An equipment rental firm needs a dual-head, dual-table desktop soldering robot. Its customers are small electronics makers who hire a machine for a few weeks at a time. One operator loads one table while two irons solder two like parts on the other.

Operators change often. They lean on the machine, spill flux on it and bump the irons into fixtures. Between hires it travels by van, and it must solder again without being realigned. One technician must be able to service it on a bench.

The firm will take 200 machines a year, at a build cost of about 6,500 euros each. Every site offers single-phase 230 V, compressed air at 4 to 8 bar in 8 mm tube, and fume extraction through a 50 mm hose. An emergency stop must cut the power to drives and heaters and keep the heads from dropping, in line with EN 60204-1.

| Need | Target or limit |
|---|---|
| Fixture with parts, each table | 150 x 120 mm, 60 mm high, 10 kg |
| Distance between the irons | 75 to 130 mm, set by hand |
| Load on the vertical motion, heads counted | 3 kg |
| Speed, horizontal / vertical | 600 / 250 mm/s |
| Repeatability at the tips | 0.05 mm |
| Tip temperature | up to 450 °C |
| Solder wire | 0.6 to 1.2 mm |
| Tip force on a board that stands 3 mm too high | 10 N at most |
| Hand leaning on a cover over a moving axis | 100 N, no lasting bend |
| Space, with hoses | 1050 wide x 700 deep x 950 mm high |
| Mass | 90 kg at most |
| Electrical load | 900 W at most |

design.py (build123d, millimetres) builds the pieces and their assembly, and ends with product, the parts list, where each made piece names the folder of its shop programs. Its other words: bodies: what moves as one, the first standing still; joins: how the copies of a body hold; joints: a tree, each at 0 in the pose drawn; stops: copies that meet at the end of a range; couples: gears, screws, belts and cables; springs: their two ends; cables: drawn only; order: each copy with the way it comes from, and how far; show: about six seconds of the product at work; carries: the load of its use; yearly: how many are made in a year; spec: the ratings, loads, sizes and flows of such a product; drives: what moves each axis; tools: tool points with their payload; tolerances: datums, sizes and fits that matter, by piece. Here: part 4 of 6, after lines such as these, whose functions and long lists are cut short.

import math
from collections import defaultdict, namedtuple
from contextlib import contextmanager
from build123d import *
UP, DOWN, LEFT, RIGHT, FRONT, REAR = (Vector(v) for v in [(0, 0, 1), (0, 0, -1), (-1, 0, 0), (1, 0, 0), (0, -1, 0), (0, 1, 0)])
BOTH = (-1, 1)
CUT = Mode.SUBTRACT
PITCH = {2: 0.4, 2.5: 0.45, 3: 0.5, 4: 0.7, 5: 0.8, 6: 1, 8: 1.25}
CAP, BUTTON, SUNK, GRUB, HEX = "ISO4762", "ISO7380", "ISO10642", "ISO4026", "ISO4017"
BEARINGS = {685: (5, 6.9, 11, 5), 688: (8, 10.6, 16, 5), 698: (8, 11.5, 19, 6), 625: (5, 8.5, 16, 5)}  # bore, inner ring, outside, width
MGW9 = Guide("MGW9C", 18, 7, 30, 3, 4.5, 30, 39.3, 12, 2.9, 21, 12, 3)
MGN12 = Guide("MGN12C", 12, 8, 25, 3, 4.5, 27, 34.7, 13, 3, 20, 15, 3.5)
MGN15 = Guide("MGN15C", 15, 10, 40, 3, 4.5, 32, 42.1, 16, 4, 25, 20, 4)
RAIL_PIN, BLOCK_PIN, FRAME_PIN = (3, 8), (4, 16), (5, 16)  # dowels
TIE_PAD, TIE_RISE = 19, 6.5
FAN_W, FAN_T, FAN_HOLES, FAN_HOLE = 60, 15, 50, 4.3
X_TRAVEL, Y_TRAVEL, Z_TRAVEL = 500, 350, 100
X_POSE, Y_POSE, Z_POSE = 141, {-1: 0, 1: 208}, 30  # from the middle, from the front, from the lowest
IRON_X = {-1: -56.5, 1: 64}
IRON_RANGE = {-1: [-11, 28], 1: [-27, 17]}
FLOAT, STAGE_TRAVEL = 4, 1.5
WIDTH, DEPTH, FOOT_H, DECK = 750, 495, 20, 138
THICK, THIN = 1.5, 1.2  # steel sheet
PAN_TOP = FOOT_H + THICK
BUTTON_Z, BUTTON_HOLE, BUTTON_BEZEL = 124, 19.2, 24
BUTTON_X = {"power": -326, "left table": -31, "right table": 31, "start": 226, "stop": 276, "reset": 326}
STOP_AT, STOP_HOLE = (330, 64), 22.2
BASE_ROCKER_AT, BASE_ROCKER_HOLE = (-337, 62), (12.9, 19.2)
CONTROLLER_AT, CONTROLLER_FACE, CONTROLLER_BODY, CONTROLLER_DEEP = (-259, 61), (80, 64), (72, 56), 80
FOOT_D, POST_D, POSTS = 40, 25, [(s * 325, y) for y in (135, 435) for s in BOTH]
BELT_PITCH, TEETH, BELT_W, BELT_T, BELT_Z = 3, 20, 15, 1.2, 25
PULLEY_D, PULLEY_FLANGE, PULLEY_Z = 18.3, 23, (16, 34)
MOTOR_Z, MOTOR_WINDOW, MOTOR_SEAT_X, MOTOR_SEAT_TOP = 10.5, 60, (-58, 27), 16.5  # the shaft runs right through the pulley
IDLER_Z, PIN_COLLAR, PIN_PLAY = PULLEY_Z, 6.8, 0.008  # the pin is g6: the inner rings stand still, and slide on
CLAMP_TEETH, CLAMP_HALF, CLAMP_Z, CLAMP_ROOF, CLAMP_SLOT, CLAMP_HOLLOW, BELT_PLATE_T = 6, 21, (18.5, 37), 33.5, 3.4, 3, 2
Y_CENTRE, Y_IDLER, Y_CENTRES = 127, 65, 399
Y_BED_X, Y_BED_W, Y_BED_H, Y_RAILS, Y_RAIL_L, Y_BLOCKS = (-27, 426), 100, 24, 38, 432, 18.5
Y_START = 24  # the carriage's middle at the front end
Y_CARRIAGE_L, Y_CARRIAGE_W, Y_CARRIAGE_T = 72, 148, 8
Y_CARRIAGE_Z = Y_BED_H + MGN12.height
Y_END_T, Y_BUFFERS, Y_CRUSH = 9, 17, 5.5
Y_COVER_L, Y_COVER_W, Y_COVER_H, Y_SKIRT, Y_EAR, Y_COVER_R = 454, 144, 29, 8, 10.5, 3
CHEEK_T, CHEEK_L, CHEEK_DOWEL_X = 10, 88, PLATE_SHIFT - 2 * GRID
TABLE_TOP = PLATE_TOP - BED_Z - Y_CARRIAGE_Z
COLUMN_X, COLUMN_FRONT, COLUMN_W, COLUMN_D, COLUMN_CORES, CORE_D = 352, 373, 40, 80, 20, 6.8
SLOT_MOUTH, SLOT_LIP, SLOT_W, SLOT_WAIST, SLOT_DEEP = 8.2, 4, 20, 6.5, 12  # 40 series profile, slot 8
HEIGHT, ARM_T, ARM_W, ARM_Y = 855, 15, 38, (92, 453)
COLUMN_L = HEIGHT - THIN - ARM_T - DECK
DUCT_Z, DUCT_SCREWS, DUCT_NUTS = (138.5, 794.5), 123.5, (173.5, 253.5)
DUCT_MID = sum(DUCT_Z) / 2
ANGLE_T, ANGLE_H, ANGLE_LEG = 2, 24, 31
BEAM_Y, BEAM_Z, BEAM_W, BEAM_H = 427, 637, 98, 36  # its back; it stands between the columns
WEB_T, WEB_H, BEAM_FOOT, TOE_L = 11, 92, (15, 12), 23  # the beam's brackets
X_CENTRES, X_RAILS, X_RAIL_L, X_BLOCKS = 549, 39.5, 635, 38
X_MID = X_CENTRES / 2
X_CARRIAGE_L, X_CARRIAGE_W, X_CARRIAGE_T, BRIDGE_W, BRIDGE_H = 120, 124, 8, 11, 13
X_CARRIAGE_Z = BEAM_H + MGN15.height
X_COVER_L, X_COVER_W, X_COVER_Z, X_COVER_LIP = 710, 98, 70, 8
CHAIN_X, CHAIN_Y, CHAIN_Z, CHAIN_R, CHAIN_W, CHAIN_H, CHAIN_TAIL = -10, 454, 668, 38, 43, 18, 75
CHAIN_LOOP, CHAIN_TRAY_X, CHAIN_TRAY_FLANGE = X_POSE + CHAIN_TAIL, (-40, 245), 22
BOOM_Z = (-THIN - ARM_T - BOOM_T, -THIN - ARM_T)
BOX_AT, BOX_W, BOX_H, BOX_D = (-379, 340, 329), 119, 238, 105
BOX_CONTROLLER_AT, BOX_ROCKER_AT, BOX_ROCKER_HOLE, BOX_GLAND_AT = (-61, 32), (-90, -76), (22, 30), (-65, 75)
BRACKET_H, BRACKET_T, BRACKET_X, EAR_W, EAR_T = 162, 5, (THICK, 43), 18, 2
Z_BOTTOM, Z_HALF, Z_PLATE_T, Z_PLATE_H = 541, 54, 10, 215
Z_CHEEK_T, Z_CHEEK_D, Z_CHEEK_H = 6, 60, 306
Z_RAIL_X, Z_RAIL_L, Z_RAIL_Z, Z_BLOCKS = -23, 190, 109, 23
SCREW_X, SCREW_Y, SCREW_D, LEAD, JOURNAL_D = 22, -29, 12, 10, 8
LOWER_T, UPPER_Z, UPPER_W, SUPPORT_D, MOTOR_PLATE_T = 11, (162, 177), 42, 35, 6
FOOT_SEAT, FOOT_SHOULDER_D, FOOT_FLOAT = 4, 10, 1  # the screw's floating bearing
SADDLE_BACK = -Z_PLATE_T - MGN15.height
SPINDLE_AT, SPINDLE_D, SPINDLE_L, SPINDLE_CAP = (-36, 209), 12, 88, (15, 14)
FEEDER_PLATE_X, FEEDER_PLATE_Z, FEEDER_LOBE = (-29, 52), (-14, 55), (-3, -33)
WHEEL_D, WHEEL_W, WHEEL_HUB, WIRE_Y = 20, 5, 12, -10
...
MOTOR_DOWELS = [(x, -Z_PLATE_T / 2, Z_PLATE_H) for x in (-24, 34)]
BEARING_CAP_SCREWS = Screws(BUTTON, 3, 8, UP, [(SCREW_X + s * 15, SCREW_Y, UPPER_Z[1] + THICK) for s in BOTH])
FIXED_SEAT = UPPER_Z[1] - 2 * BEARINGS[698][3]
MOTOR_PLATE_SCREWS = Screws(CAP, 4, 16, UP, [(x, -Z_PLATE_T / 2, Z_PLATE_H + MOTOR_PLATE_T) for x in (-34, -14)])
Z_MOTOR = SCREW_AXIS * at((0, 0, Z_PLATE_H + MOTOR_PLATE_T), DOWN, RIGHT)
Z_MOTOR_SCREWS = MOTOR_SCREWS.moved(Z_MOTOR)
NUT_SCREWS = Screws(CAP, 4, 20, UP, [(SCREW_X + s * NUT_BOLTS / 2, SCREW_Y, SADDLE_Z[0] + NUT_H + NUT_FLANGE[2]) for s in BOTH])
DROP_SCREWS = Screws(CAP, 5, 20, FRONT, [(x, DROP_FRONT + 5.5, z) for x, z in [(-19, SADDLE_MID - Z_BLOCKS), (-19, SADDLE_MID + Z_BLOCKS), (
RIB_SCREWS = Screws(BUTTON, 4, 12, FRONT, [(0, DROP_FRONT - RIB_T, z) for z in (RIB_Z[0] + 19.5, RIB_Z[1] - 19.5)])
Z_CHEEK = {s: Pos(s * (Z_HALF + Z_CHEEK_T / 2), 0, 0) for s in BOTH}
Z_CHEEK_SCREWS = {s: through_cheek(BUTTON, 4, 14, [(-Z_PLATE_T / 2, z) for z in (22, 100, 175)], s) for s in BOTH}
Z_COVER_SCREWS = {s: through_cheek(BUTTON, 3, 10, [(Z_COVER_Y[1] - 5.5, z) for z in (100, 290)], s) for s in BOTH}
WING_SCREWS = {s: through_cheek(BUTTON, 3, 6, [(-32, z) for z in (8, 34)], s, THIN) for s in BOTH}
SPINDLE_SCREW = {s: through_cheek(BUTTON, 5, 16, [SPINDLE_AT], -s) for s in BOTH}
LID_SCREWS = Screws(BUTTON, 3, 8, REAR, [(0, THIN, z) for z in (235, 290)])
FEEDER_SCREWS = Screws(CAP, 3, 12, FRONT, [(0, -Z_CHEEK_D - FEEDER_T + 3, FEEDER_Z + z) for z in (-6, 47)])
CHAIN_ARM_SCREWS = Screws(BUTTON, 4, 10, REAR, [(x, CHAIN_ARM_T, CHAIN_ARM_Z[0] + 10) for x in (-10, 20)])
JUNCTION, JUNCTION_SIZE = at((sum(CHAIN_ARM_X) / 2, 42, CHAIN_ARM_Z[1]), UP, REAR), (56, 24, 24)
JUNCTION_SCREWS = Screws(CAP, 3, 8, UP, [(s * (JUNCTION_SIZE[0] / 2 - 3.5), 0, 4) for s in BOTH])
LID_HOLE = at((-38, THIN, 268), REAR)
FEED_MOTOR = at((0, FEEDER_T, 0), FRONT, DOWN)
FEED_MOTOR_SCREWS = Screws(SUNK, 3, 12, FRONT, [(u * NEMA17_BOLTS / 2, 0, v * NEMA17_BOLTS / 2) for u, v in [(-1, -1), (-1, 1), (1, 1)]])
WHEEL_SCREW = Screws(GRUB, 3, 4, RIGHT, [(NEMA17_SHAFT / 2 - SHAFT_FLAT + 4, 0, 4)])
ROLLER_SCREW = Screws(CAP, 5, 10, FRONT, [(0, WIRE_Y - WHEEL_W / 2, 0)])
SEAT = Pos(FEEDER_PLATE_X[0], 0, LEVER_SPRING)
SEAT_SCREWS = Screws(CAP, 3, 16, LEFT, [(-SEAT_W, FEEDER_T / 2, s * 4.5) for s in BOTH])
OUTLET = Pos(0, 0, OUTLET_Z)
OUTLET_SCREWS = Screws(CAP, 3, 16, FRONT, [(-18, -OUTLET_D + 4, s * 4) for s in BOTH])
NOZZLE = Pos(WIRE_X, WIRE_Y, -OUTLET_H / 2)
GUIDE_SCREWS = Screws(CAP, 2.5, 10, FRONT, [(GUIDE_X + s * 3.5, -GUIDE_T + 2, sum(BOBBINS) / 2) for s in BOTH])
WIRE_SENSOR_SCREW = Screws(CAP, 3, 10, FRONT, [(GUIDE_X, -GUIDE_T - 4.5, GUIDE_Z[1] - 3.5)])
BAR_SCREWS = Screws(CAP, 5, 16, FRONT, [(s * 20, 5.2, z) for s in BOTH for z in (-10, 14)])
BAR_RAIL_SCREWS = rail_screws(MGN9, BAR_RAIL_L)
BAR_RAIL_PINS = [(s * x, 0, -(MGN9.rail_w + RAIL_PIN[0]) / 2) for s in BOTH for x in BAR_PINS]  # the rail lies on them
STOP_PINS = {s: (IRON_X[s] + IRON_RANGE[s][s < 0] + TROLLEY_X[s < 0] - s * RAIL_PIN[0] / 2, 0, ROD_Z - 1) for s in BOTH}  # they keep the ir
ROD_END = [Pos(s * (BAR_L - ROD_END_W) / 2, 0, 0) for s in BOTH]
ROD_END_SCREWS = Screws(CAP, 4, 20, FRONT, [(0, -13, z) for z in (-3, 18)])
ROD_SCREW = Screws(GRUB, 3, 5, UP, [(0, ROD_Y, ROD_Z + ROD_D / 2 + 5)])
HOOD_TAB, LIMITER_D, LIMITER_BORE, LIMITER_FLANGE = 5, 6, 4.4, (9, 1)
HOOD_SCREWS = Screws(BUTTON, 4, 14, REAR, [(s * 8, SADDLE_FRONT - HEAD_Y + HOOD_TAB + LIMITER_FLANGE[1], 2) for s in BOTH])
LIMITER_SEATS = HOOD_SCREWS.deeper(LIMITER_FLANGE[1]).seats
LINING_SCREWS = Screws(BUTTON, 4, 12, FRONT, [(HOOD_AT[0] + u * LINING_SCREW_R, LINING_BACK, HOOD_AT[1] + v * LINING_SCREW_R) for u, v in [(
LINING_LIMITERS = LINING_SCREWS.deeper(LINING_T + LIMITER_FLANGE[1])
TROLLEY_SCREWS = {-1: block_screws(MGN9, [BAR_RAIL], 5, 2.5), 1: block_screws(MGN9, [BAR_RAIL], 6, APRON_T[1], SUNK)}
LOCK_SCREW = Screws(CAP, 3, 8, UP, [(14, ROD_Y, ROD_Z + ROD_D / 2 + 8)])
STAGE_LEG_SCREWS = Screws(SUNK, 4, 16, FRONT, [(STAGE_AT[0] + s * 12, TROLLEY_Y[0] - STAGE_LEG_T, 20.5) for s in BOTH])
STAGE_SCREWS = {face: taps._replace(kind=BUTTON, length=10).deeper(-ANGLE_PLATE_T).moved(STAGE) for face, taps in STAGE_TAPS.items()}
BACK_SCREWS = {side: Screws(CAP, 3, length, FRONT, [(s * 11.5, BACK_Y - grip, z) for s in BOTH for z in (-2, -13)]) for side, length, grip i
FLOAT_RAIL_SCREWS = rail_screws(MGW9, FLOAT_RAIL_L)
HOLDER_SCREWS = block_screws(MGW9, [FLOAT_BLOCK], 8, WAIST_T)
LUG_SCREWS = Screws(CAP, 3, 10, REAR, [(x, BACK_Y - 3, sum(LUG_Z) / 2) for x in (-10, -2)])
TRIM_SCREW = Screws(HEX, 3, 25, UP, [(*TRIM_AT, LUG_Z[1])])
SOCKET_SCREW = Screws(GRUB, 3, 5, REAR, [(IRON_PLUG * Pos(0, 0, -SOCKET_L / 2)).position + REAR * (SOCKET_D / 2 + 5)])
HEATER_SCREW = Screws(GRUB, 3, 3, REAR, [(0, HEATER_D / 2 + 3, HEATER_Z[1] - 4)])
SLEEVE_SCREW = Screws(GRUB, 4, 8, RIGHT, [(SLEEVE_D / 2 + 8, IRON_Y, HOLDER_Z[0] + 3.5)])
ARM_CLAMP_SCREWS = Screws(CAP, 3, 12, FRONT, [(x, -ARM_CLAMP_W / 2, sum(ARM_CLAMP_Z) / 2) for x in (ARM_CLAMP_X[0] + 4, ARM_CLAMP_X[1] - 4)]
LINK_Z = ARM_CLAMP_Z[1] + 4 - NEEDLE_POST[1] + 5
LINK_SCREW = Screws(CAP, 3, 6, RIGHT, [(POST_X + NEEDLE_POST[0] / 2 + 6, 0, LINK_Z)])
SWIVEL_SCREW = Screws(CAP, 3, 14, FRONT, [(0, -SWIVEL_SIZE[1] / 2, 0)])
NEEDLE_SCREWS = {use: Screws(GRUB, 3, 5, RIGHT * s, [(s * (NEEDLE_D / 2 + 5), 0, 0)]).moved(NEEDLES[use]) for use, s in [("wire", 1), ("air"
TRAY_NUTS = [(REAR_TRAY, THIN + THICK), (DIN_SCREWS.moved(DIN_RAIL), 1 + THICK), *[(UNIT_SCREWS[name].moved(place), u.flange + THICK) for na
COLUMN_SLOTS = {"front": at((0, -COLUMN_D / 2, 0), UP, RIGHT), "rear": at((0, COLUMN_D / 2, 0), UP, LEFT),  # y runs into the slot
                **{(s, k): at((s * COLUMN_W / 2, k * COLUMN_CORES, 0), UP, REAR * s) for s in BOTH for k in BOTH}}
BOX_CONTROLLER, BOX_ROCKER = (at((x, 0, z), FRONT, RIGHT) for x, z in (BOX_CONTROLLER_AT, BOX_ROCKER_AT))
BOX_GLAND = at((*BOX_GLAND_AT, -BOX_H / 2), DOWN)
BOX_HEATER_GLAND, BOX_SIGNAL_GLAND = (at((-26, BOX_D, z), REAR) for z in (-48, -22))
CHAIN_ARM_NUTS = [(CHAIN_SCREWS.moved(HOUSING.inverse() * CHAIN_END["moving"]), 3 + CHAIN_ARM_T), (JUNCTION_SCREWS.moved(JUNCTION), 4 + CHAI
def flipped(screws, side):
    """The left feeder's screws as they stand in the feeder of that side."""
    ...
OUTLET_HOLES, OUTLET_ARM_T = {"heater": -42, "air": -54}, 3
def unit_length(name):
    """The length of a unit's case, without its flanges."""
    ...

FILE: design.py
def make_slot_nut(d):
    half = [(SLOT_MOUTH / 2 - 0.2, 1), (SLOT_MOUTH / 2 - 0.2, SLOT_LIP), (SLOT_W / 2 - 0.5, SLOT_LIP), (SLOT_W / 2 - 0.5, SLOT_WAIST - 0.2), (5, 10.8)]
    with BuildPart() as nut:
        prism("z", wide(16), half + [(-u, v) for u, v in half[::-1]])
        holes([(0, 0, 0)], FRONT, d, SLOT_DEEP, kind="flat")
    return nut.part


def make_slot_cover(length):
    x = SLOT_MOUTH / 2
    half = [(x, 0), (x, SLOT_LIP), (x + 0.4, SLOT_LIP), (x - 0.4, SLOT_LIP + 2), (x - 0.8, SLOT_LIP + 2), (x - 0.8, 1)]
    with BuildPart() as cover:
        prism("z", (0, length), half + [(-u, v) for u, v in half[::-1]])
    return cover.part


def make_chain_end():
    with BuildPart() as end:
        block((-16, 20), wide(CHAIN_W), (0, CHAIN_H + 6), r=4, along="y")
        block((-16, 20), wide(CHAIN_W - 6), (3, CHAIN_H + 6), CUT)
        cleared(CHAIN_SCREWS)
    return end.part


def make_grommet(bore, hole, t):
    r, lip = hole / 2, hole / 2 + 1.2
    with BuildPart() as grommet:
        turned([(bore / 2, 1), (lip, 1), (lip, 0), (r, 0), (r, -t), (lip, -t), (lip, -t - 1), (bore / 2, -t - 1)])
    return grommet.part


def make_edge_grommet():
    w, h = CABLE_WAY_SIZE
    with BuildPart() as grommet:
        block(wide(w + 3), wide(h + 3), (-THICK - 1, 1), r=5.5)
        block(wide(w + 4), wide(h + 4), (-THICK, 0), CUT)
        block(wide(w), wide(h), (-THICK, 0), r=4)
        block(wide(w - 2), wide(h - 2), (-THICK - 1, 1), CUT, r=3)
    return grommet.part


def make_cable_tie(width, height):
    """A tie round cables that run along x, on its adhesive mount."""
    with BuildPart() as tie:
        block(wide(TIE_PAD), wide(TIE_PAD), (0, 3), r=1)
        block(wide(4), wide(width + 2), (2, height + 4), r=4, along="x")
        block(wide(4), wide(width), (3, height + 3), CUT, r=3, along="x")
    return tie.part


def make_earth_lug():
    with BuildPart() as lug:
        disc(8, (0, LUG_THICK))
        block((0, 8), wide(4), (0, LUG_THICK))
        block((6, 14), wide(5), (0, 5), r=2, along="x")
        disc(4.3, (0, LUG_THICK), mode=CUT)
    return lug.part


def make_junction():
    length, width, height = JUNCTION_SIZE
    with BuildPart() as junction:
        block(wide(length), wide(width), (0, 4))
        block(wide(length - 14), wide(width), (4, height))
        cleared(JUNCTION_SCREWS)
    return junction.part


# ================================================================ order of assembly
PLACES, BODIES, JOINS, STEPS = defaultdict(list), defaultdict(list, frame=[]), [], [[]]
SCREW_NAMES = {CAP: "Cap screw", BUTTON: "Button screw", SUNK: "Countersunk screw", GRUB: "Set screw", HEX: "Hex screw"}
SCREW_KINDS = {}
SIDE = {-1: "left", 1: "right"}


def copy(piece, place, body="frame"):
    PLACES[piece].append(place)
    BODIES[body].append(name := f"{piece}-{len(PLACES[piece])}")
    return name


def step(copies, way, travel=60, **words):
    STEPS[-1].append({"put": copies, **(words or {"from": [round(v, 6) for v in way], "travel": travel})})


def put(piece, places, way, body="frame", travel=60, join=None, **words):
    """Copies of a piece come from that way; join is (the copy that holds them, how)."""
    copies = [copy(piece, place, body) for place in (places if isinstance(places, list) else [places])]
    step(copies, way, travel, **words)
    JOINS.extend([name, *join] for name in copies if join)
    return copies if isinstance(places, list) else copies[0]


def unit(way, *parts, travel=60):
    """The parts of one bought unit, each (piece, place, body), in one step."""
    step(copies := [copy(*part) for part in parts], way, travel)
    return copies


def fasten(screws, frame=Location(), body="frame", clear=12):
    screws = screws.moved(frame)
    SCREW_KINDS[name := f"{SCREW_NAMES[screws.kind]} M{screws.d}x{screws.length}"] = screws[:3]
    return put(name, [at(seat, screws.way) for seat in screws.seats], screws.way, body, screws.length + clear)


def press_nuts(sheet, screws, grip, frame=Location(), body="frame"):
    screws = screws.moved(frame).deeper(grip)
    put(f"Clinch nut M{screws.d}", [at(seat, -screws.way) for seat in screws.seats], -screws.way, body, 8, (sheet, "press"))


def dowel(size, seats, way, sunk, into, frame=Location(), body="frame"):
    """Dowels, pressed from that way into a copy until their ends lie so far under the seats."""
    put(f"Dowel {size[0]}x{size[1]}", [frame * at(Vector(seat) - way * sunk, way) for seat in seats], way_of(frame, way), body, size[1] + 6, (into, "press"))


@contextmanager
def aside(name, way, travel=60, **words):
    """What is put inside is built on the bench, and then comes from that way."""
    STEPS.append([])
    yield
    steps = STEPS.pop()
    STEPS[-1].append({"group": name, "steps": steps})
    step(["@" + name], way, travel, **words)


def way_of(frame, way):
    return (frame * Pos(way)).position - frame.position


def point(frame, p=(0, 0, 0)):
    return [round(v, 3) for v in (frame * Pos(Vector(p))).position]


def bearing(number, place, way, housing, fixed, turning):
    """A ball bearing, pressed into its housing; fixed is the outer ring's body, turning the inner ring's."""
    outer, inner = unit(way, (f"Bearing {number} outer ring", place, fixed), (f"Bearing {number} inner ring", place, turning), travel=18)
    JOINS.append([outer, housing, "press"])
    return inner


def gland(place):
    """A cable gland on the outside of a thin sheet."""
    put("Gland", place, Plane(place).z_dir)
    put("Gland nut", place * Pos(0, 0, -THIN - 6), -Plane(place).z_dir, travel=20)


def controller(where, place, panel):
    case, glass = unit(Plane(place).z_dir, (f"{where} controller", place), (f"{where} controller glass", place), travel=100)
    JOINS.extend([[case, panel, "snap"], [glass, case, "glue"]])  # the pane comes bonded in


def earth_point(place, sheet=None, t=0):
    """A lug on a toothed washer: under a nut on a stud that is pressed into the sheet, or else under a screw. Its seat is masked from the paint."""
    way = Plane(place).z_dir
    if sheet:
        put("Earth stud", place * Pos(0, 0, -t), -way, travel=15, join=(sheet, "press"))
    for k, name in enumerate(["Toothed washer", "Earth lug"] + ["Earth nut"] * bool(sheet)):
        put(name, place * Pos(0, 0, k * LUG_THICK), way, travel=15)
    if not sheet:
        fasten(EARTH_SCREW, place)


JOINTS, COUPLES, DRIVES, STOPS, SPRINGS = [], [], [], [], []


def joint(name, kind, on, moves, place, axis, **words):
    JOINTS.append({"name": name, "type": kind, "on": on, "moves": moves, "at": point(place), "axis": [round(v, 6) for v in axis], **words})


def guide_way(guide, name, rails, screws, blocks, way, slide_on, body, fixed="frame"):
    for rail in rails:
        put(name, rail, way, fixed)
        fasten(screws, rail, fixed)
    for place in blocks:
        put(f"{name.split()[0]} guide block", place, slide_on[0], body, slide_on[1])


def belt_drive(axis, frame, centres, belt, carriage_at, carriage):
    """Motor, pulley, idler with tensioner, home switch and belt of X, Y1 or Y2. The belt is set to 50 N a strand: 1.5 N m at the motor's flange."""
    up, along, seat, rotor, idler = way_of(frame, UP), way_of(frame, RIGHT), frame * Pos(centres, 0, 0), f"{axis} rotor", f"{axis} idler"
    motor = seat * Pos(0, 0, MOTOR_Z)
    put("Motor seat", seat, up)
    fasten(MOTOR_SEAT_SCREWS, seat)
    with aside(f"{axis} motor", -up, 45):
        stator, shaft = unit(-up, ("Axis motor", motor), ("Axis motor shaft", motor, rotor))
        pulley = put("Pulley", seat, up, rotor)
        fasten(PULLEY_SCREW, seat, rotor)
    fasten(MOTOR_SCREWS, motor)
    with aside(f"{axis} tensioner", up):
        pin = put("Idler pin", frame, up, join=(put("Idler slide", frame, up), "press"))
        with aside(f"{axis} idler wheel", up):
            wheel = put("Idler", frame, up, idler)
            for z, way in [(IDLER_Z[0], -up), (IDLER_Z[1] - BEARINGS[685][3], up)]:
                bearing(685, frame * Pos(0, 0, z), way, wheel, idler, "frame")
        put("E-clip", frame * Pos(0, 0, IDLER_Z[1] + 0.12), -along, travel=15, join=(pin, "snap"))
    fasten(SLIDE_SCREWS, frame)
    put("Jack block", frame, up)
    fasten(JACK_SCREWS, frame)
    fasten(JACK, frame)
    put("Home switch", seat * HOME, up)
    fasten(SENSOR_SCREWS, seat * HOME)
    band, place = put(belt, frame, up, in_place="wound"), frame * Pos(carriage_at, 0, 0)  # laid over the flanges with the tensioner slack
    with aside(f"{axis} belt clamp", up):  # the clamp is closed on the belt at the bench, and both go in together
        clamp = put("Belt clamp", place, up, carriage)
        put("Belt plate", place * at((0, PULLEY_D / 2 + BELT_T, (CLAMP_Z[0] + CLAMP_ROOF) / 2), REAR, RIGHT), -up, carriage, 20)
        fasten(BELT_SCREWS, place, carriage)
    joint(rotor, "hinge", "frame", rotor, motor, up)
    joint(idler, "hinge", "frame", idler, frame, up)
    COUPLES.append({"follows": rotor, "drive": axis, "ratio": -360 / (TEETH * BELT_PITCH), "between": [pulley, clamp], "belt": band})
    COUPLES.append({"follows": idler, "drive": rotor, "between": [wheel, pulley], "belt": band})
    DRIVES.append({"joint": axis, "by": [stator, shaft], "rated": 100, "peak": 190, "speed": 600})  # on a pulley of 60 mm a turn: 1.9 N m at rest, 1 at full speed


# chassis and Y drives
Y_NAME = {-1: "Y1", 1: "Y2"}
chassis = put("Chassis", Location(), UP)
put("Chassis post", [Pos(x, y, PAN_TOP) for x, y in POSTS], DOWN)
fasten(POST_BOLTS)
earth_point(CHASSIS_EARTH)
for s in BOTH:
    frame, table = Y_AXIS[s], f"{SIDE[s]} table"
    dowel(FRAME_PIN, BED_DOWELS, UP, 9, chassis, frame)
    put("Y bed", frame, UP)
    fasten(BED_SCREWS, frame)
    joint(Y_NAME[s], "slide", "frame", table, TABLE[s], REAR, range=[-Y_POSE[s], Y_TRAVEL - Y_POSE[s]])
    belt_drive(Y_NAME[s], frame, Y_CENTRES, "Y belt", Y_START + Y_POSE[s], table)
put("Column pad", list(COLUMN.values()), UP)

# shell with its controls, columns, pan and feet
with aside("shell", UP, 200):
    shell = put("Base shell", Location(), UP)
    press_nuts(shell, REAR_HIGH, THIN + THICK)
    earth_point(SHELL_EARTH, shell, THICK)
    put("Edge grommet", CABLE_WAY[1], UP, travel=10, join=(shell, "snap"))
    for use, x in BUTTON_X.items():
        place = on_front(x, BUTTON_Z)
        if lit := {"power": "Power button", "left table": "Lit button", "right table": "Lit button", "start": "Lit button"}.get(use):
            unit(Plane(place).z_dir, (lit, place), ("Dark button light" if use == "left table" else f"{lit} light", place))
        else:
            put("Button", place, Plane(place).z_dir)
        put("Button nut", place * Pos(0, 0, -THICK - 3), -Plane(place).z_dir, travel=36)
    place = on_front(*STOP_AT)
    put("Emergency stop", place, Plane(place).z_dir)
    put("Emergency stop nut", place * Pos(0, 0, -THICK - 4), -Plane(place).z_dir, travel=45)
place = on_front(*BASE_ROCKER_AT)
put("Base rocker", place, Plane(place).z_dir, join=(shell, "snap"))
place = on_front(*CONTROLLER_AT)
controller("Base", place, shell)
columns = {s: put("Column", COLUMN[s] * Rot(0, 0, 90 + 90 * s), UP) for s in BOTH}
for s in BOTH:
    fasten(COLUMN_BOLTS, COLUMN[s])
with aside("pan", DOWN, 60):
    pan = put("Bottom pan", Location(), UP)
    for screws in PAN_SCREWS:
        press_nuts(pan, screws, 2 * THICK)
    press_nuts(pan, REAR_LOW, THIN + THICK)
    earth_point(PAN_EARTH, pan, THICK)
    for place in RUNNER:
        press_nuts(pan, RUNNER_SCREWS, 2 * THICK, place)
        put("Tray runner", place, UP)
        fasten(RUNNER_SCREWS, place)
put("Foot", [Pos(seat) for seat in FOOT_STUDS.seats], DOWN)
for screws in PAN_SCREWS:
    fasten(screws)

# tables
plates = {}
for s in BOTH:
    frame, table = Y_AXIS[s], f"{SIDE[s]} table"
    guide_way(MGN12, "Y rail", [frame * rail for rail in Y_RAIL], Y_RAIL_SCREWS, [TABLE[s] * place for place in Y_GUIDE_BLOCKS], UP, (REAR, 460), table)
    put("Y carriage", TABLE[s], UP, table)
    fasten(Y_BLOCK_SCREWS, TABLE[s], table)
    fasten(Y_CLAMP_SCREWS, TABLE[s], table)
    for k, end in zip(BOTH, Y_END):
        with aside(f"{SIDE[s]} Y end {k + 2}", UP):
            end_block = put("Y end block", frame * end, UP)
            put("Tall buffer", [frame * end * at((-Y_END_T / 2, v * Y_BUFFERS, Y_CARRIAGE_Z + Y_CARRIAGE_T / 2 - Y_BED_H - THICK), RIGHT) for v in BOTH], FRONT * k, join=(end_block, "glue"))
        fasten(Y_END_SCREWS, frame * end)
    with aside(f"{SIDE[s]} Y cover", UP):
        cover = put("Left Y cover" if s < 0 else "Y cover", frame * Y_TOP, UP)
        put("Y cover rib", frame * Y_TOP * Pos(0, 0, Y_COVER_H - THIN), DOWN, join=(cover, "weld"))  # spot welds
        if s < 0:
            press_nuts(cover, DROSS_SCREWS, 2 * THIN, DROSS)
    for end in Y_END:
        for screws in Y_COVER_SCREWS:
            fasten(screws, frame * end)
    if s < 0:
        dross_box = put("Dross box", DROSS, UP)
        fasten(DROSS_SCREWS, DROSS)
        put("Dross lid", DROSS, UP, join=(dross_box, "rests"))
    for v, name in zip(BOTH, ("Right table cheek", "Left table cheek")):
        put(name, TABLE[s], UP, table)
        fasten(CHEEK_SCREWS[v > 0], TABLE[s], table)
    with aside(f"{SIDE[s]} plate", UP):
        plates[s] = put("Fixture plate", TABLE[s], UP, table)
        put("Dowel 4x36", [TABLE[s] * Pos(CHEEK_DOWEL_X, v * GRID_EDGE, TABLE_TOP - PLATE_DOWEL[1]) for v in BOTH], DOWN, table, join=(plates[s], "press"))
    for v in BOTH:
        fasten(PLATE_SCREWS[v], TABLE[s], table)
        fasten(DOWEL_LOCK[v], TABLE[s], table)

# slot nuts and slot covers
beam_span, bracket_span = wide(WEB_H, BEAM_Z - DECK), wide(BRACKET_H, BOX_AT[2] - DECK)
SLOT_COVERS = set()
for s in BOTH:
    nuts = {"front": [BOX_AT[2] + seat[2] for seat in BRACKET_SCREWS.seats if s < 0], "rear": [DUCT_MID + k * DUCT_SCREWS for k in BOTH], **{(-s, k): [BEAM_Z + seat[1] for seat in WEB_SCREWS.seats[:2]] for k in BOTH}}
    for name, place in COLUMN_SLOTS.items():
        slot = COLUMN[s] * place
        for z in nuts.get(name, []):
            put("Slot nut M5", slot * Pos(0, 0, z - DECK), UP, travel=HEIGHT - z)
        ends = [] if name == "rear" else [0, *(bracket_span if name == "front" else beam_span) * bool(nuts.get(name)), COLUMN_L]
        for z0, z1 in zip(ends[::2], ends[1::2]):
            SLOT_COVERS.add(length := int(z1 - z0))
            put(f"Slot cover {length}", slot * Pos(0, 0, z0), way_of(slot, FRONT), travel=20, join=(columns[s], "snap"))

# X axis
brackets = {}
for s, end in zip(BOTH, X_END):
    with aside(f"{SIDE[s]} beam bracket", LEFT * s):
        brackets[s] = put("Beam bracket", X_AXIS * end, LEFT * s)
        dowel(FRAME_PIN, [WEB_DOWEL], RIGHT, 0, brackets[s], X_AXIS * end)
        dowel(FRAME_PIN, [FOOT_DOWEL], UP, 9, brackets[s], X_AXIS * end)
    fasten(WEB_SCREWS, X_AXIS * end, clear=BEAM_FOOT[0] + WEB_T)
with aside("beam", FRONT, 120):
    put("Beam", X_AXIS, FRONT)
    guide_way(MGN15, "X rail", [X_AXIS * rail for rail in X_RAIL], X_RAIL_SCREWS, [X_CARRIAGE * place for place in X_GUIDE_BLOCKS], FRONT, (RIGHT, 300), "carriage")
for end in X_END:
    fasten(BEAM_SCREWS, X_AXIS * end)
joint("X", "slide", "frame", "carriage", X_CARRIAGE, RIGHT, range=[-X_TRAVEL / 2 - X_POSE, X_TRAVEL / 2 - X_POSE])
belt_drive("X", X_AXIS, X_CENTRES, "X belt", X_MID + X_POSE, "carriage")
put("Clamp riser", X_CARRIAGE, FRONT, "carriage")
put("X carriage", X_CARRIAGE, FRONT, "carriage")
fasten(X_BLOCK_SCREWS, X_CARRIAGE, "carriage")
fasten(X_CLAMP_SCREWS, X_CARRIAGE, "carriage")
for s, end in zip(BOTH, X_END):
    put("Tall buffer", [X_AXIS * end * at((0, v * 20, X_CARRIAGE_Z + X_CARRIAGE_T / 2), RIGHT) for v in BOTH], LEFT * s, travel=20, join=(brackets[s], "glue"))
with aside("beam cover", FRONT):
    put("Beam cover rib", X_AXIS * Pos(X_MID, 0, X_COVER_Z - THIN), REAR, join=(put("Beam cover", X_AXIS * Pos(X_MID, 0, 0), FRONT), "weld"))  # spot welds
for end in X_END:
    fasten(X_COVER_SCREWS, X_AXIS * end)
put("Earth strip", STRIP, DOWN)
fasten(STRIP_SCREWS, STRIP)
earth_point(STRIP_EARTH)
with aside("chain tray", REAR):
    press_nuts(put("Chain tray", Location(), REAR), CHAIN_SCREWS, 3 + THICK, CHAIN_END["fixed"])
fasten(CHAIN_TRAY_SCREWS)
put("Chain end", CHAIN_END["fixed"], UP)
fasten(CHAIN_SCREWS, CHAIN_END["fixed"])

# Z axis
put("Bridge", [X_CARRIAGE * Pos(0, s * BRIDGE_Y, X_CARRIAGE_T) for s in BOTH], FRONT, "carriage")

with aside("Z plate", FRONT, 160):
    z_plate = put("Z plate", HOUSING, FRONT, "carriage")
    dowel(RAIL_PIN, Z_RAIL_PINS, FRONT, RAIL_PIN[1] - 3, z_plate, HOUSING, "carriage")
    dowel(BLOCK_PIN, LOWER_DOWELS, REAR, BLOCK_PIN[1], z_plate, HOUSING, "carriage")
    dowel(BLOCK_PIN, MOTOR_DOWELS, UP, BLOCK_PIN[1] - 5, z_plate, HOUSING, "carriage")
    lower = put("Lower support", HOUSING, FRONT, "carriage")
    fasten(LOWER_SCREWS, HOUSING, "carriage")
    put("Buffer", HOUSING * at((Z_RAIL_X, SADDLE_BACK - 9, LOWER_T), DOWN), UP, "carriage", join=(lower, "glue"))
    with aside("chain arm", REAR):
        arm = put("Chain arm", HOUSING, REAR, "carriage")
        for screws, grip in CHAIN_ARM_NUTS:
            press_nuts(arm, screws, grip, HOUSING, "carriage")
    fasten(CHAIN_ARM_SCREWS, HOUSING, "carriage")
    put("Chain end", CHAIN_END["moving"], UP, "carriage")
    fasten(CHAIN_SCREWS, CHAIN_END["moving"], "carriage")
    put("Carriage terminals", HOUSING * JUNCTION, UP, "carriage")
    fasten(JUNCTION_SCREWS, HOUSING * JUNCTION, "carriage")
fasten(BRIDGE_SCREWS, X_CARRIAGE, "carriage")
guide_way(MGN15, "Z rail", [HOUSING * Z_RAIL], Z_RAIL_SCREWS, [HOUSING * place for place in Z_GUIDE_BLOCKS], FRONT, (UP, 220), "Z slide", "carriage")
screw_axis = HOUSING * SCREW_AXIS
with aside("ball screw", UP, 230):
    ball_screw, ball_nut = unit(UP, ("Ball screw", screw_axis, "Z rotor"), ("Ball nut", screw_axis, "Z slide"))
    put("Saddle", HOUSING, DOWN, "Z slide", 130)
    fasten(NUT_SCREWS, HOUSING, "Z slide")
    with aside("fixed bearings", UP):
        upper = put("Upper support", HOUSING, UP, "carriage")
        rings = [bearing(698, screw_axis * Pos(0, 0, FIXED_SEAT + k * BEARINGS[698][3]), UP, upper, "carriage", "Z rotor") for k in range(2)]
        put("Bearing cap", HOUSING, UP, "carriage")
        fasten(BEARING_CAP_SCREWS, HOUSING, "carriage")
    put("Locknut", screw_axis * Pos(0, 0, UPPER_Z[1]), UP, "Z rotor")
    foot = screw_axis * Pos(0, 0, FOOT_SEAT)  # pressed on with the screw's top end on the anvil; its outer ring then slides into the lower support
    _, foot_ring = unit(DOWN, ("Bearing 688 outer ring", foot, "carriage"), ("Bearing 688 inner ring", foot, "Z rotor"), travel=18)
JOINS += [[ring, ball_screw, "press"] for ring in (foot_ring, *rings)]
dowel(BLOCK_PIN, UPPER_DOWELS, REAR, BLOCK_PIN[1], z_plate, HOUSING, "carriage")
fasten(UPPER_SCREWS, HOUSING, "carriage")
fasten(Z_BLOCK_SCREWS, HOUSING, "Z slide")
put("Home switch", HOUSING * Z_SENSOR, FRONT, "carriage")
fasten(SENSOR_SCREWS, HOUSING * Z_SENSOR, "carriage")
coupling = put("Coupling", screw_axis, UP, "Z rotor", join=(ball_screw, "clamp"))
motor_plate = put("Motor plate", HOUSING, UP, "carriage")
fasten(MOTOR_PLATE_SCREWS, HOUSING, "carriage")
put("Tall buffer", HOUSING * at((Z_RAIL_X, SADDLE_BACK - 7, Z_PLATE_H), UP), DOWN, "carriage", 20, (motor_plate, "glue"))
z_motor = unit(UP, ("Z motor", HOUSING * Z_MOTOR, "carriage"), ("Z motor shaft", HOUSING * Z_MOTOR, "Z rotor"))
JOINS.append([coupling, z_motor[1], "clamp"])
fasten(Z_MOTOR_SCREWS, HOUSING, "carriage")
for name, screws in [("Drop member", DROP_SCREWS), ("Drop rib", RIB_SCREWS)]:
    put(name, HOUSING, FRONT, "Z slide")
    fasten(screws, HOUSING, "Z slide")
joint("Z", "slide", "carriage", "Z slide", HOUSING * Z_GUIDE_BLOCKS[0], UP, range=[-Z_POSE, Z_TRAVEL - Z_POSE])
joint("Z rotor", "hinge", "carriage", "Z rotor", screw_axis * Pos(0, 0, FIXED_SEAT), UP)
COUPLES.append({"follows": "Z rotor", "drive": "Z", "ratio": -360 / LEAD, "between": [ball_screw, ball_nut], "unit": True})
DRIVES.append({"joint": "Z", "by": z_motor, "rated": 220, "peak": 670, "speed": 250, "brake": True})  # on a lead of 10 mm: 1.2 N m at rest, 0.4 at full speed
for s in BOTH:
    cheek, out = HOUSING * Z_CHEEK[s], RIGHT * s
    with aside(f"{SIDE[s]} Z cheek", out):
        put("Z cheek", cheek, out, "carriage")
        put("Spool spindle", spindle := cheek * at((s * Z_CHEEK_T / 2, *SPINDLE_AT), out), out, "carriage")
        fasten(SPINDLE_SCREW[s], cheek, "carriage")
        put("Spindle cap", spindle * Pos(0, 0, SPINDLE_L), out, "carriage")
    fasten(Z_CHEEK_SCREWS[s], cheek, "carriage")
with aside("Z cover", FRONT):
    cover = put("Z cover", HOUSING, FRONT, "carriage")
    for s in BOTH:
        press_nuts(cover, Z_COVER_SCREWS[s], Z_CHEEK_T + THIN, HOUSING * Z_CHEEK[s], "carriage")
with aside("Z lid", UP, 100):
    put("Lid grommet", HOUSING * LID_HOLE, REAR, "carriage", 10, (put("Z lid", HOUSING, UP, "carriage"), "snap"))
for s in BOTH:
    fasten(Z_COVER_SCREWS[s], HOUSING * Z_CHEEK[s], "carriage")
    fasten(LID_SCREWS, HOUSING * Z_CHEEK[s], "carriage")

# wire feeders; the right one's small blocks are the left one's, turned over
for s in BOTH:
    frame, out, feed, lever, roller = HOUSING * FEEDER[s], RIGHT * s, *(f"{SIDE[s]} {name}" for name in ("feed", "feed lever", "roller"))
    sided = lambda x, y=0, z=0: frame * Pos(-s * x, y, z)
    over, wheel_place = Rot(0, 90 + 90 * s, 0), frame * at((0, 0, 0), FRONT, DOWN)
    with aside(f"{SIDE[s]} feeder", FRONT, 80):
        put(f"{SIDE[s].title()} feeder plate", frame, FRONT, "carriage")
        motor = unit(REAR, ("Feed motor", frame * FEED_MOTOR, "carriage"), ("Feed motor shaft", frame * FEED_MOTOR, feed))
        fasten(flipped(FEED_MOTOR_SCREWS, s), frame, "carriage")
        wheel = put("Feed wheel", wheel_place, FRONT, feed)
        fasten(WHEEL_SCREW, wheel_place, feed)
        arm = put("Feed lever", sided(ROLLER_X), FRONT, lever)
        put("Pivot screw", sided(ROLLER_X, 0, LEVER_PIVOT) * at((0, 0, 0), FRONT), FRONT, "carriage")
        roller_place = sided(ROLLER_X, WIRE_Y + WHEEL_W / 2) * at((0, 0, 0), FRONT)
        tyre, _ = unit(FRONT, ("Bearing 625 outer ring", roller_place, roller), ("Bearing 625 inner ring", roller_place, lever))
        fasten(ROLLER_SCREW, sided(ROLLER_X), lever)
        ends = [sided(ROLLER_X - LEVER_W / 2 + 2 - x, sum(LEVER_Y) / 2, LEVER_SPRING) for x in (FEED_SPRING_L, 0)]
        spring = put("Feed spring", ends[0] * at((0, 0, 0), -out), out, "carriage")
        seat = put("Spring seat", sided(FEEDER_PLATE_X[0], 0, LEVER_SPRING) * over, out, "carriage")
        fasten(flipped(SEAT_SCREWS.moved(SEAT), s), frame, "carriage")
        outlet = put("Outlet block", frame * OUTLET * over, FRONT, "carriage")
        fasten(flipped(OUTLET_SCREWS.moved(OUTLET), s), frame, "carriage")
        put("Lead grommet", [sided(x, -OUTLET_D / 2, OUTLET_Z + OUTLET_ARM_T / 2) for x in OUTLET_HOLES.values()], UP, "carriage", 10, (outlet, "snap"))
        put("Feed nozzle", sided(*(OUTLET * NOZZLE).position), DOWN, "carriage")
        put("Guide bar", sided(GUIDE_X), FRONT, "carriage")
        fasten(flipped(GUIDE_SCREWS, s), frame, "carriage")
        for which, z in zip(("lower", "upper"), BOBBINS):
            place, bobbin = sided(GUIDE_X, -GUIDE_T, z) * at((0, 0, 0), FRONT), f"{SIDE[s]} {which} bobbin"
            put("Wire bobbin", place * Pos(0, 0, 0.1), FRONT, bobbin)
            put("Pivot screw", place, FRONT, "carriage")
            joint(bobbin, "hinge", "carriage", bobbin, sided(GUIDE_X, WIRE_Y, z), FRONT)
        put("Wire sensor", sided(0, 0, WIRE_SENSOR_SCREW.seats[0][2]) * over, FRONT, "carriage")
        fasten(flipped(WIRE_SENSOR_SCREW, s), frame, "carriage")
    fasten(FEEDER_SCREWS, HOUSING * Z_CHEEK[s], "carriage")
    put(f"{SIDE[s].title()} wing", HOUSING, DOWN, "carriage")
    fasten(WING_SCREWS[s], HOUSING * Z_CHEEK[s], "carriage")
    joint(feed, "hinge", "carriage", feed, sided(0, WIRE_Y), FRONT)
    joint(lever, "hinge", "carriage", lever, sided(ROLLER_X, sum(LEVER_Y) / 2, LEVER_PIVOT), FRONT * s, range=[0, LEVER_SWING])
    joint(roller, "hinge", lever, roller, sided(ROLLER_X, WIRE_Y), FRONT)
    COUPLES.append({"follows": roller, "drive": feed, "between": [tyre, wheel], "friction": True})  # at work the wire lies between them, pinched with 10 N
    STOPS += [{"joint": lever, "at": 0, "between": [tyre, wheel]}, {"joint": lever, "at": LEVER_SWING, "between": [arm, seat]}]
    SPRINGS.append({"copy": spring, "from": ["carriage", point(ends[0])], "to": [lever, point(ends[1])]})
    DRIVES.append({"joint": feed, "by": motor, "rated": 0.25, "peak": 0.4, "speed": 290})  # 50 mm of wire a second

# head
head = HOUSING * HEAD
HOLDER = {s: head * Pos(IRON_X[s], 0, 0) for s in BOTH}
with aside("head", FRONT, 80):
    crossbar = put("Crossbar", head, FRONT, "Z slide")
    dowel(RAIL_PIN, BAR_RAIL_PINS, FRONT, RAIL_PIN[1] - 1.5, crossbar, head, "Z slide")
    dowel(RAIL_PIN, STOP_PINS.values(), FRONT, RAIL_PIN[1] - 3.5, crossbar, head, "Z slide")
    stop_pins = dict(zip(BOTH, BODIES["Z slide"][-2:]))
    put("Head rail", head * BAR_RAIL, FRONT, "Z slide")
    fasten(BAR_RAIL_SCREWS, head * BAR_RAIL, "Z slide")
    thumb_nuts, trolleys = {}, {}
    for s in BOTH:
        trolley, nut = f"{SIDE[s]} trolley", f"{SIDE[s]} thumb nut"
        put("Head guide block", HOLDER[s] * BAR_RAIL, RIGHT * s, trolley, 90)
        trolleys[s] = put(f"{SIDE[s].title()} trolley", HOLDER[s], FRONT, trolley)
        fasten(TROLLEY_SCREWS[s], HOLDER[s], trolley)
        thumb_nuts[s] = put("Thumb nut", HOLDER[s] * at((THUMB_X, ROD_Y, ROD_Z), RIGHT), UP, nut, 30)
    for end in ROD_END:
        put("Rod end", head * end, FRONT, "Z slide")
        fasten(ROD_END_SCREWS, head * end, "Z slide")
    rod = put("Spacing rod", head * at((BAR_L / 2, ROD_Y, ROD_Z), RIGHT), RIGHT, "Z slide", BAR_L + 10)
    for end in ROD_END:
        fasten(ROD_SCREW, head * end, "Z slide")
    for s in BOTH:
        frame, trolley, nut, iron = HOLDER[s], *(f"{SIDE[s]} {name}" for name in ("trolley", "thumb nut", "iron"))
        lock = put("Lock screw", frame * Pos(LOCK_SCREW.seats[0]), UP, trolley, 20)
        hanger, arm = "right stage" if s > 0 else trolley, frame * ARM[s]
        if s > 0:
            put("Stage bracket", frame, FRONT, trolley)
            fasten(STAGE_LEG_SCREWS, frame, trolley)
        with aside(f"{SIDE[s]} hanger", FRONT, 80):
            if s > 0:
                stage = unit(UP, ("Trim stage", frame * STAGE, trolley), ("Trim micrometer", frame * STAGE, trolley), ("Trim slide", frame * STAGE, hanger))
                put("Stage angle", frame, DOWN, hanger)
                fasten(STAGE_SCREWS["slide"], frame, hanger)
            with aside(f"{SIDE[s]} iron back", DOWN, 40):
                put("Right iron back" if s > 0 else "Iron back", frame, FRONT, hanger)
                lug = put("Float lug", frame, FRONT, hanger)
                fasten(LUG_SCREWS, frame, hanger)
                guide_way(MGW9, "Float rail", [frame * FLOAT_RAIL], FLOAT_RAIL_SCREWS, [frame * FLOAT_BLOCK], FRONT, (DOWN, 60), iron, hanger)
                ends = [frame * Pos(*TRIM_AT, z) for z in (HOLDER_Z[1] - FLOAT_POCKET, LUG_Z[0])]
                spring = put("Float spring", ends[0], DOWN, hanger)
                with aside(f"{SIDE[s]} holder", DOWN, 80):
                    holder = put("Iron holder", frame, DOWN, iron)
                    socket = put("Iron socket", frame * IRON_PLUG, way_of(IRON_PLUG, UP), iron, 20)
                    fasten(SOCKET_SCREW, frame, iron)
                fasten(HOLDER_SCREWS, frame, iron)
                trim = fasten(TRIM_SCREW, frame, iron)[0]
            if s > 0:
                fasten(BACK_SCREWS[s], frame, hanger)
        fasten(STAGE_SCREWS["top"] if s > 0 else BACK_SCREWS[s], frame, trolley)
        put("Iron plug", frame * IRON_PLUG, way_of(IRON_PLUG, UP), iron, 12, (socket, "snap"))
        with aside(f"{SIDE[s]} iron", DOWN, 45):
            barrel = put("Iron barrel", frame * IRON, UP, iron)
            put("Iron sleeve", frame * IRON, UP, iron, join=(barrel, "press"))
            clamp = put("Arm clamp", arm, DOWN, iron, join=(barrel, "clamp"))
            put("Heater", frame * IRON, DOWN, iron)
            fasten(HEATER_SCREW, frame * IRON, iron)
            put("Tip", frame * IRON, DOWN, iron)
            put("Sleeve nut", frame * IRON, DOWN, iron, 80)
            with aside(f"{SIDE[s]} needle arm", DOWN):  # clamp, post, swivel and needles are set by hand and screwed tight; they have no joints of their own
                swivel = arm * SWIVEL
                put("Needle swivel", swivel, FRONT, iron)
                for use, out in NEEDLE_OUT.items():
                    place = swivel * NEEDLES[use] * Pos(0, 0, out)
                    with aside(f"{SIDE[s]} {use} needle", way_of(place, UP), 90):
                        needle = put(f"{use.title()} needle", place, way_of(place, UP), iron)
                        put("Needle union", place, way_of(place, UP), iron, join=(needle, "braze"))
                        if use == "wire":
                            put("Cannula", place * Pos(0, 0, 6 - NEEDLE_L[use]), way_of(place, DOWN), iron, join=(needle, "braze"))
                    fasten(NEEDLE_SCREWS[use], swivel, iron)
                put("Needle link", arm, way_of(arm, REAR), iron)
                fasten(SWIVEL_SCREW, swivel, iron)
                put("Dowel 4x40", arm * Pos(POST_X, 0, LINK_Z - 5), UP, iron, join=(clamp, "clamp"))
                fasten(LINK_SCREW, arm, iron)
            fasten(ARM_CLAMP_SCREWS, arm, iron)
        fasten(SLEEVE_SCREW, frame, iron)
        joint(f"{SIDE[s]} spacing", "slide", "Z slide", trolley, frame, RIGHT, range=IRON_RANGE[s], holds_by=[lock, rod])
        joint(nut, "hinge", trolley, nut, frame * Pos(THUMB_X, ROD_Y, ROD_Z), RIGHT)
        if s > 0:
            joint("right trim", "slide", trolley, hanger, frame * STAGE * Pos(0, 0, -STAGE_H / 2), REAR, range=[-STAGE_TRAVEL, STAGE_TRAVEL], holds_by=[stage[0], stage[2]])  # lines the right tip up with the left one
        joint(f"{SIDE[s]} float", "slide", hanger, iron, frame * FLOAT_BLOCK, UP, range=[0, FLOAT])
        COUPLES.append({"follows": nut, "drive": f"{SIDE[s]} spacing", "ratio": 360 / PITCH[ROD_D], "between": [thumb_nuts[s], rod]})
        STOPS += [{"joint": f"{SIDE[s]} float", "at": 0, "between": [trim, lug]}, {"joint": f"{SIDE[s]} float", "at": FLOAT, "between": [holder, lug]},
                  {"joint": f"{SIDE[s]} spacing", "at": IRON_RANGE[s][s < 0], "between": [trolleys[s], stop_pins[s]]}]
        SPRINGS.append({"copy": spring, "from": [iron, point(ends[0])], "to": [hanger, point(ends[1])]})
fasten(BAR_SCREWS, head, "Z slide", clear=30)
with aside("fume intake", REAR):
    intake = put("Fume intake", head, REAR, "Z slide")
    put("Compression limiter", [head * at(seat, REAR) for seat in LIMITER_SEATS], REAR, "Z slide", 12, (intake, "press"))
    put("Compression limiter", [head * at(seat, FRONT) for seat in LINING_LIMITERS.seats], FRONT, "Z slide", 12, (intake, "press"))
    put("Bell lining", head, FRONT, "Z slide")
    fasten(LINING_SCREWS, head, "Z slide")
    put("Lining nut", [head * at(seat, REAR) for seat in LINING_LIMITERS.deeper(HOOD_TAB).seats], REAR, "Z slide", 15)
fasten(HOOD_SCREWS, head, "Z slide")

# ducts, side box and canopy
for s in BOTH:
    for angle in ANGLE:
        with aside(f"{SIDE[s]} duct angle at {point(DUCT[s] * angle)[2]:.0f}", REAR):
            press_nuts(put("Duct angle", DUCT[s] * angle, REAR), DUCT_SCREW, THIN + ANGLE_T, DUCT[s] * angle)
        fasten(ANGLE_SCREW, DUCT[s] * angle)
    with aside(f"{SIDE[s]} duct", REAR):
        duct = put("Duct", DUCT[s], REAR)
        for k in BOTH:
            press_nuts(duct, DUCT_BACK_SCREWS[k], 2 * THIN, DUCT[s])
        if s > 0:
            put("Bundle tie", at((CABLE_WAY[s].position.X, DEPTH - THIN, DUCT_Z[1] - 25), FRONT, UP), FRONT, join=(duct, "glue"))
    for angle in ANGLE:
        fasten(DUCT_SCREW, DUCT[s] * angle)
REGULATOR = Pos(-COLUMN_X, DEPTH, DUCT_MID - sum(DUCT_NUTS) / 2)
put("Air regulator", REGULATOR, REAR)
fasten(DUCT_BACK_SCREWS[1], DUCT[-1])
with aside("rear panel", REAR):
    put("Cable tie", [at((x, DEPTH, BEAM_Z), FRONT, RIGHT) for x in (-200, -60, 80)], FRONT, join=(put("Rear panel", Location(), REAR), "glue"))
for s in BOTH:
    fasten(DUCT_BACK_SCREWS[s], DUCT[s])
put("Box bracket", BOX, FRONT)
fasten(BRACKET_SCREWS, BOX)
with aside("side box", FRONT):
    box = put("Side box", BOX, FRONT)
    put("Box ear", BOX, RIGHT, join=(box, "weld"))  # spot welds
    earth_point(BOX * BOX_EARTH, box, THIN)
    put("Box rocker", BOX * BOX_ROCKER, FRONT, join=(box, "snap"))
    controller("Box", BOX * BOX_CONTROLLER, box)
    gland(BOX * BOX_GLAND)
    with aside("box back", REAR):
        back = put("Side box back", BOX, REAR)
        for place in (BOX_HEATER_GLAND, BOX_SIGNAL_GLAND):
            gland(BOX * place)
        for screws in BOX_SCREWS:
            press_nuts(back, screws, 2 * THIN, BOX)
    for screws in BOX_SCREWS:
        fasten(screws, BOX)
    put("Box buffer", [BOX * at((0, BOX_D - 6, s * 50), LEFT) for s in BOTH], RIGHT, travel=20, join=(box, "glue"))  # they bear on the column when the box is pushed
fasten(EAR_SCREWS, BOX)
with aside("canopy", UP, 300):
    put("Canopy", CANOPY, UP)
    for s in BOTH:
        frame, way_in = CANOPY * Pos(s * COLUMN_X, 0, 0), [[-s * 30, 0, 0], [0, 0, -80]]
        if s < 0:
            put("Canopy arm", frame, DOWN, path=way_in)
        else:
            with aside("monitor arm", DOWN, path=way_in):
                arm = put("Canopy arm", frame, DOWN)
                put("Monitor boom", CANOPY, DOWN)
                fasten(BOOM_SCREWS, frame)
                put("Cable tie", [frame * at((0, y, BOOM_Z[1]), DOWN, REAR) for y in (240, 295)], DOWN, join=(arm, "glue"))
        fasten(ARM_SCREWS, frame)
    with aside("shelf", DOWN, 90):
        press_nuts(put("Handset shelf", CANOPY, DOWN), SHELF_SCREWS, 2 * THIN, CANOPY)
    fasten(SHELF_SCREWS, CANOPY)
    with aside("monitor", DOWN, 90):
        put("Monitor bracket", CANOPY, DOWN)
        unit(FRONT, ("Monitor", MONITOR), ("Monitor glass", MONITOR))
        fasten(VESA_SCREWS, CANOPY)
    fasten(HANGER_SCREWS, CANOPY)
for s in BOTH:
    fasten(ROOF_BOLTS, CANOPY * Pos(s * COLUMN_X, 0, 0))

# electrics: the tray is wired up behind the machine, and then pushed in
with aside("tray", REAR, 460):
    tray = put("Electrics tray", Location(), UP)
    for screws, grip in TRAY_NUTS:
        press_nuts(tray, screws, grip)
    earth_point(TRAY_EARTH, tray, THICK)
    put("Standoff", [at(seat, UP) for seat in BOARD_SCREWS.moved(BOARD).deeper(BOARD_T + STANDOFF_H).seats], DOWN, join=(tray, "press"))
    for name, places in UNIT_AT.items():
        for place in places:
            put(name, place, UP)
            fasten(UNIT_SCREWS[name], place)
    put("Motion board", BOARD, UP)
    fasten(BOARD_SCREWS, BOARD)
    din_rail = put("DIN rail", DIN_RAIL, UP)
    fasten(DIN_SCREWS, DIN_RAIL)
    for name, x in [("Terminal block", TERMINALS_X), ("Safety relay", RELAY_X), ("Contactor", CONTACTOR_X)]:
        put(name, DIN_RAIL * Pos(x, 0, 0), UP, join=(din_rail, "snap"))

with aside("rear cover", REAR, 80):
    cover = put("Rear cover", Location(), REAR)
    put("Hose bracket", Location(), REAR, join=(cover, "weld"))  # spot welds
    earth_point(COVER_EARTH, cover, THIN)
    for name, place, screws in zip(("Mains inlet", "Fan", "Air valve"), (INLET, FAN, VALVE), REAR_UNIT_SCREWS):
        put(name, place, FRONT)
        fasten(screws)
    put("Fan nut", [FAN * at(seat, DOWN) for seat in FAN_SCREWS.deeper(FAN_T).seats], FRONT, travel=15)
    for place in (MAINS_GLAND, HEATER_GLAND, SIGNAL_GLAND):
        gland(place * Pos(0, 0, THIN))
    put("Jointed hose", HOSE_ROOT, UP)
    put("Hose nut", HOSE_ROOT * Pos(0, 0, -EAR_T - 5), DOWN, travel=20)
for screws in (REAR_LOW, REAR_TRAY, REAR_HIGH):
    fasten(screws)


# ================================================================ cables and tubes
# Supply rails
#   230 V, 4 A: C14 inlet with filter and 6.3 A fuse, power button in the live core, terminal block (mains only), both supplies; earth to chassis, shell, pan, tray, rear cover, side box and beam
#   230 V behind the safety relay, which the emergency stop's two contacts release and the reset button sets: each temperature controller (0.9 A), on a contact of its own and through its rocker
#   36 V, 5.9 A from the motor supply, through two poles of the contactor: four axis drivers (4.2 A each, set to 3 A) and two feed drivers (2.2 A each, set to 1.5 A)
#   24 V, 6.5 A from the logic supply: computer and monitor 1.7 A, safety relay 0.1 A, motion board 1 A with all that hangs on it
#   24 V behind the safety relay's third contact: the contactor's coil (0.2 A; its mirror contact lies in the reset loop) and, through a plug and a 1 A fuse of its own on the motion board, the Z brake. So a stop takes the drivers' power and shuts the brake at once, whatever the board does
#   48 V, 4.2 A from each temperature controller: its iron's heater, through a 6.5 A plug
#   5 V, 0.3 A made on the motion board: its controller, its buzzer, and the drivers' step, direction and enable inputs
# Loads and their cables
#   Y1, Y2 motors: axis drivers 1 and 4, 4 x 0.75 mm2 in the base.  X motor: axis driver 3, 4 x 0.75 mm2 up the right duct
#   Z motor: axis driver 2, feed motors: feed drivers, 4 x 0.75 and 4 x 0.34 mm2 through duct and drag chain to the carriage terminals
#   Z brake (0.2 A, shut without power): board output; Z home switch, two wire sensors (no pulses while feeding: jam or no wire): board inputs; all in the carriage cable, 7 x 0.25 mm2
#   X, Y1, Y2 home switches: board inputs, 3 x 0.14 mm2 each.  The steppers run open loop, without encoders
#   Heaters with thermocouple and tip earth: 2 x 0.5 + 3 x 0.14 mm2 FEP, shielded, in one length from controller to plug; glass-braided from socket to heater
#   Each temperature controller's "ready" contact: a board input, 2 x 0.25 mm2; no cycle starts without both
#   Table, start, stop and reset buttons, relay feedback: board inputs.  Table and start lamps, valves, rear fan: board outputs.  Computer: RS-232 to the board
#   Leads from the tray to the front have a loop of slack; those to the rear gain theirs as it is drawn out
# Air: 0.4 to 0.8 MPa through the regulator to three valves, one for each iron's air needle and one for the jointed hose
LEAD_BLACK, LEAD_GREY, EARTH, PTFE = "black rubber", "grey plastic", "#8fb020 plastic", "#e4e6e0 plastic"
CABLES = []


def bends(corners, d, body="frame", frame=Location()):
    """Straight runs, with a bend of 3.5 diameters' radius at each corner."""
    p = [Vector(point(frame, c)) for c in corners]
    ways = [(b - a).normalized() for a, b in zip(p, p[1:])]
    wanted = [0, *(3.5 * d * math.tan(math.radians(u.get_angle(v) / 2)) for u, v in zip(ways, ways[1:])), 0]
    room = [min(1, 0.98 * (b - a).length / (u + v or 1)) for a, b, u, v in zip(p, p[1:], wanted, wanted[1:])]
    back = [0, *(w * min(u, v) for w, u, v in zip(wanted[1:], room, room[1:])), 0]
    return [(body, q, way) for k, way in enumerate(ways) for q in (p[k] + way * back[k], p[k + 1] - way * back[k + 1])]


def hanging(body, frame, *points):
    return [(body, Vector(point(frame, p)), None) for p in points]


def into(body, place, straight=8):
    """The end of a cable, down a place's z axis."""
    return [(body, Vector(point(place, UP * z)), way_of(place, DOWN)) for z in (straight, 0)]


def cable(d, finish, stations):
    ways = [way or ((stations[k + 1][1] - p).normalized() + (p - stations[k - 1][1]).normalized()).normalized() for k, (_, p, way) in enumerate(stations)]
    CABLES.append({"d": d, "finish": finish, "through": [[body, [round(v, 2) for v in p], [round(v, 4) for v in way]] for (body, p, _), way in zip(stations, ways)]})


def lead(d, finish, corners, body="frame", frame=Location()):
    cable(d, finish, bends(corners, d, body, frame))


def pair(d, stations, apart):
    """A red and a black wire, side by side."""
    for s, finish in zip(BOTH, ("red plastic", "black plastic")):
        cable(d, finish, [(body, p + apart * s / 2, way) for body, p, way in stations])


def to_lug(place):
    return [point(place, (x, 0, LUG_THICK + 2.5)) for x in (32, 14)]


def rise(port, level, *vias):
    """Up from a terminal in the base, and on at that level."""
    return [port, *[(*p[:2], level) for p in (port, *vias)]]


def over(a, b, level, *vias):
    return rise(a, level, *vias) + rise(b, level)[::-1]


def slack(x, back, y=360):
    """A loop toward the rear, which lets the tray out."""
    return (x, 150), (x, y), (back, y), (back, 165)


def unit_port(name, k=0, dx=0):
    return point(UNIT_AT[name][k], (dx, 6 - unit_length(name) / 2, UNITS[name].size[2] / 2))


def plug(name):
    return point(BOARD, (*BOARD_PLUGS[name], BOARD_T))


def terminal(k, side=1):
    return point(DIN_RAIL, (TERMINALS_X + 11 * k, side * 19, 30))


def relay(k, side=1):
    return point(DIN_RAIL, (RELAY_X + 9 * k, side * 29, 47))


def contactor(k, side=1):
    return point(DIN_RAIL, (CONTACTOR_X + 9 * k, side * 29, 47))


def behind(place, depth, stub=22, x=0):
    """The last run into the back of a panel part."""
    return [point(place, (x, 0, -depth - stub)), point(place, (x, 0, -depth))]


def button(use, x=0):
    return behind(on_front(BUTTON_X[use], BUTTON_Z), 34, 18, x)


UNDER_CHASSIS = 89  # what runs from one fixed part to another stays over the tray's units


def off_tray(port, row):
    return rise(port, 87 - 7 * row)


def up_the_duct(start, column, row, down):
    """On through the base, up the right duct, over its top and down in front of the rear panel, to (x, z)."""
    x, y, top, level = 344 + 7 * column, 462 + 7 * row, DUCT_Z[1] + 24 + 7 * column, start[-1][2]
    return start + [(x, 400, level), (x, y, level), (x, y, top), (down[0], DEPTH - 17, top), (down[0], DEPTH - 9, down[1])]


def through_chain(start, d, lane):
    """Eight lanes, in two layers: through the right duct, under the chain tray and back through the drag chain; and the corner after it, in the Z housing's frame."""
    layer, row = divmod(lane, 4)
    y, z, x = CHAIN_Y + 8 * (1.5 - row), 8 + 6.5 * layer, 190 - 7 * lane
    low, high, turn, under = CHAIN_Z + z, CHAIN_Z + 2 * CHAIN_R + 22 - z, CHAIN_TRAY_X[0] - 25 - 7 * layer, CHAIN_Z - 38 - 7 * layer
    way_in = up_the_duct(start, 1 + layer, row, (x, under)) + [(x - 70, y, under), (turn, y, under), (turn, y, low), (CHAIN_LOOP, y, low)]
    stations = bends(way_in, d) + [("carriage", Vector(X_POSE + CHAIN_TAIL, y, high), LEFT)]
    return stations, [(x, y - HOUSING.position.Y, high - Z_BOTTOM) for x in (CHAIN_TAIL - 10, -42 - 7 * layer)]


def to_carriage(port, d, finish, lane):
    stations, corners = through_chain(off_tray(port, lane), d, lane)
    (x, _, z), (jx, jy, _) = corners[-1], JUNCTION.position
    y = jy + 10 - 8 * lane
    cable(d, finish, stations + bends(corners + [(x, y, z), (jx - JUNCTION_SIZE[1] / 2, y, z)], d, "carriage", HOUSING))


def to_side_box(port, way_out, way_in, apart=0):
    """From the base through two glands, and up into the side box's controller."""
    (x, _, z), (gx, _, gz) = point(way_out), point(BOX * way_in)
    return [*port, (x, 450, z), (x, DEPTH + 45 + apart, z), (gx + 9, DEPTH + 37 + apart, z + 18), (gx, DEPTH + 12 + apart, gz)] + [(gx, BOX_AT[1] + 64 + apart, h) for h in (gz, BOX_AT[2] + BOX_CONTROLLER_AT[1] - CONTROLLER_BODY[1] / 2)]


# mains and earth
lead(6, LEAD_BLACK, rise(terminal(2), 84, (-28, 160), (INLET.position.X, 300)) + [(INLET.position.X, 400, 75), point(INLET, (0, 0, -42))])
lead(5, LEAD_BLACK, rise(terminal(-3), 94, *slack(-180, -285)) + button("power"))
lead(5, LEAD_BLACK, over(terminal(1), unit_port("Logic supply", 0, 30), 92))
lead(5, LEAD_BLACK, over(terminal(-2), unit_port("Motor supply", 0, -40), 86))
lead(4, LEAD_BLACK, over(terminal(1, -1), relay(-2, -1), 90))
lead(4, LEAD_BLACK, over(relay(-1), terminal(0), 86))
lead(4, LEAD_BLACK, rise(terminal(-1), 74, *slack(-195, -296)) + [(-296, 110, 74)] + behind(on_front(*BASE_ROCKER_AT), 17, 25))
lead(3, LEAD_BLACK, behind(on_front(*BASE_ROCKER_AT) * Pos(0, -3, 0), 17, 45)[::-1] + [(-296, 112, 59)] + behind(on_front(*CONTROLLER_AT), CONTROLLER_DEEP, 30, -24))
mx, _, mz = point(MAINS_GLAND)
lead(6, LEAD_BLACK, rise(terminal(-3, -1), 80, (-200, 168), (mx, 200)) + [(mx, 400, mz), (mx, DEPTH + 50, mz), (-420, DEPTH + 50, 12), (-436, 425, 12)]
     + [point(BOX * BOX_GLAND, (0, 0, z)) for z in (70, CONTROLLER_BODY[1] / 2 - BOX_H / 2 - BOX_CONTROLLER_AT[1])])
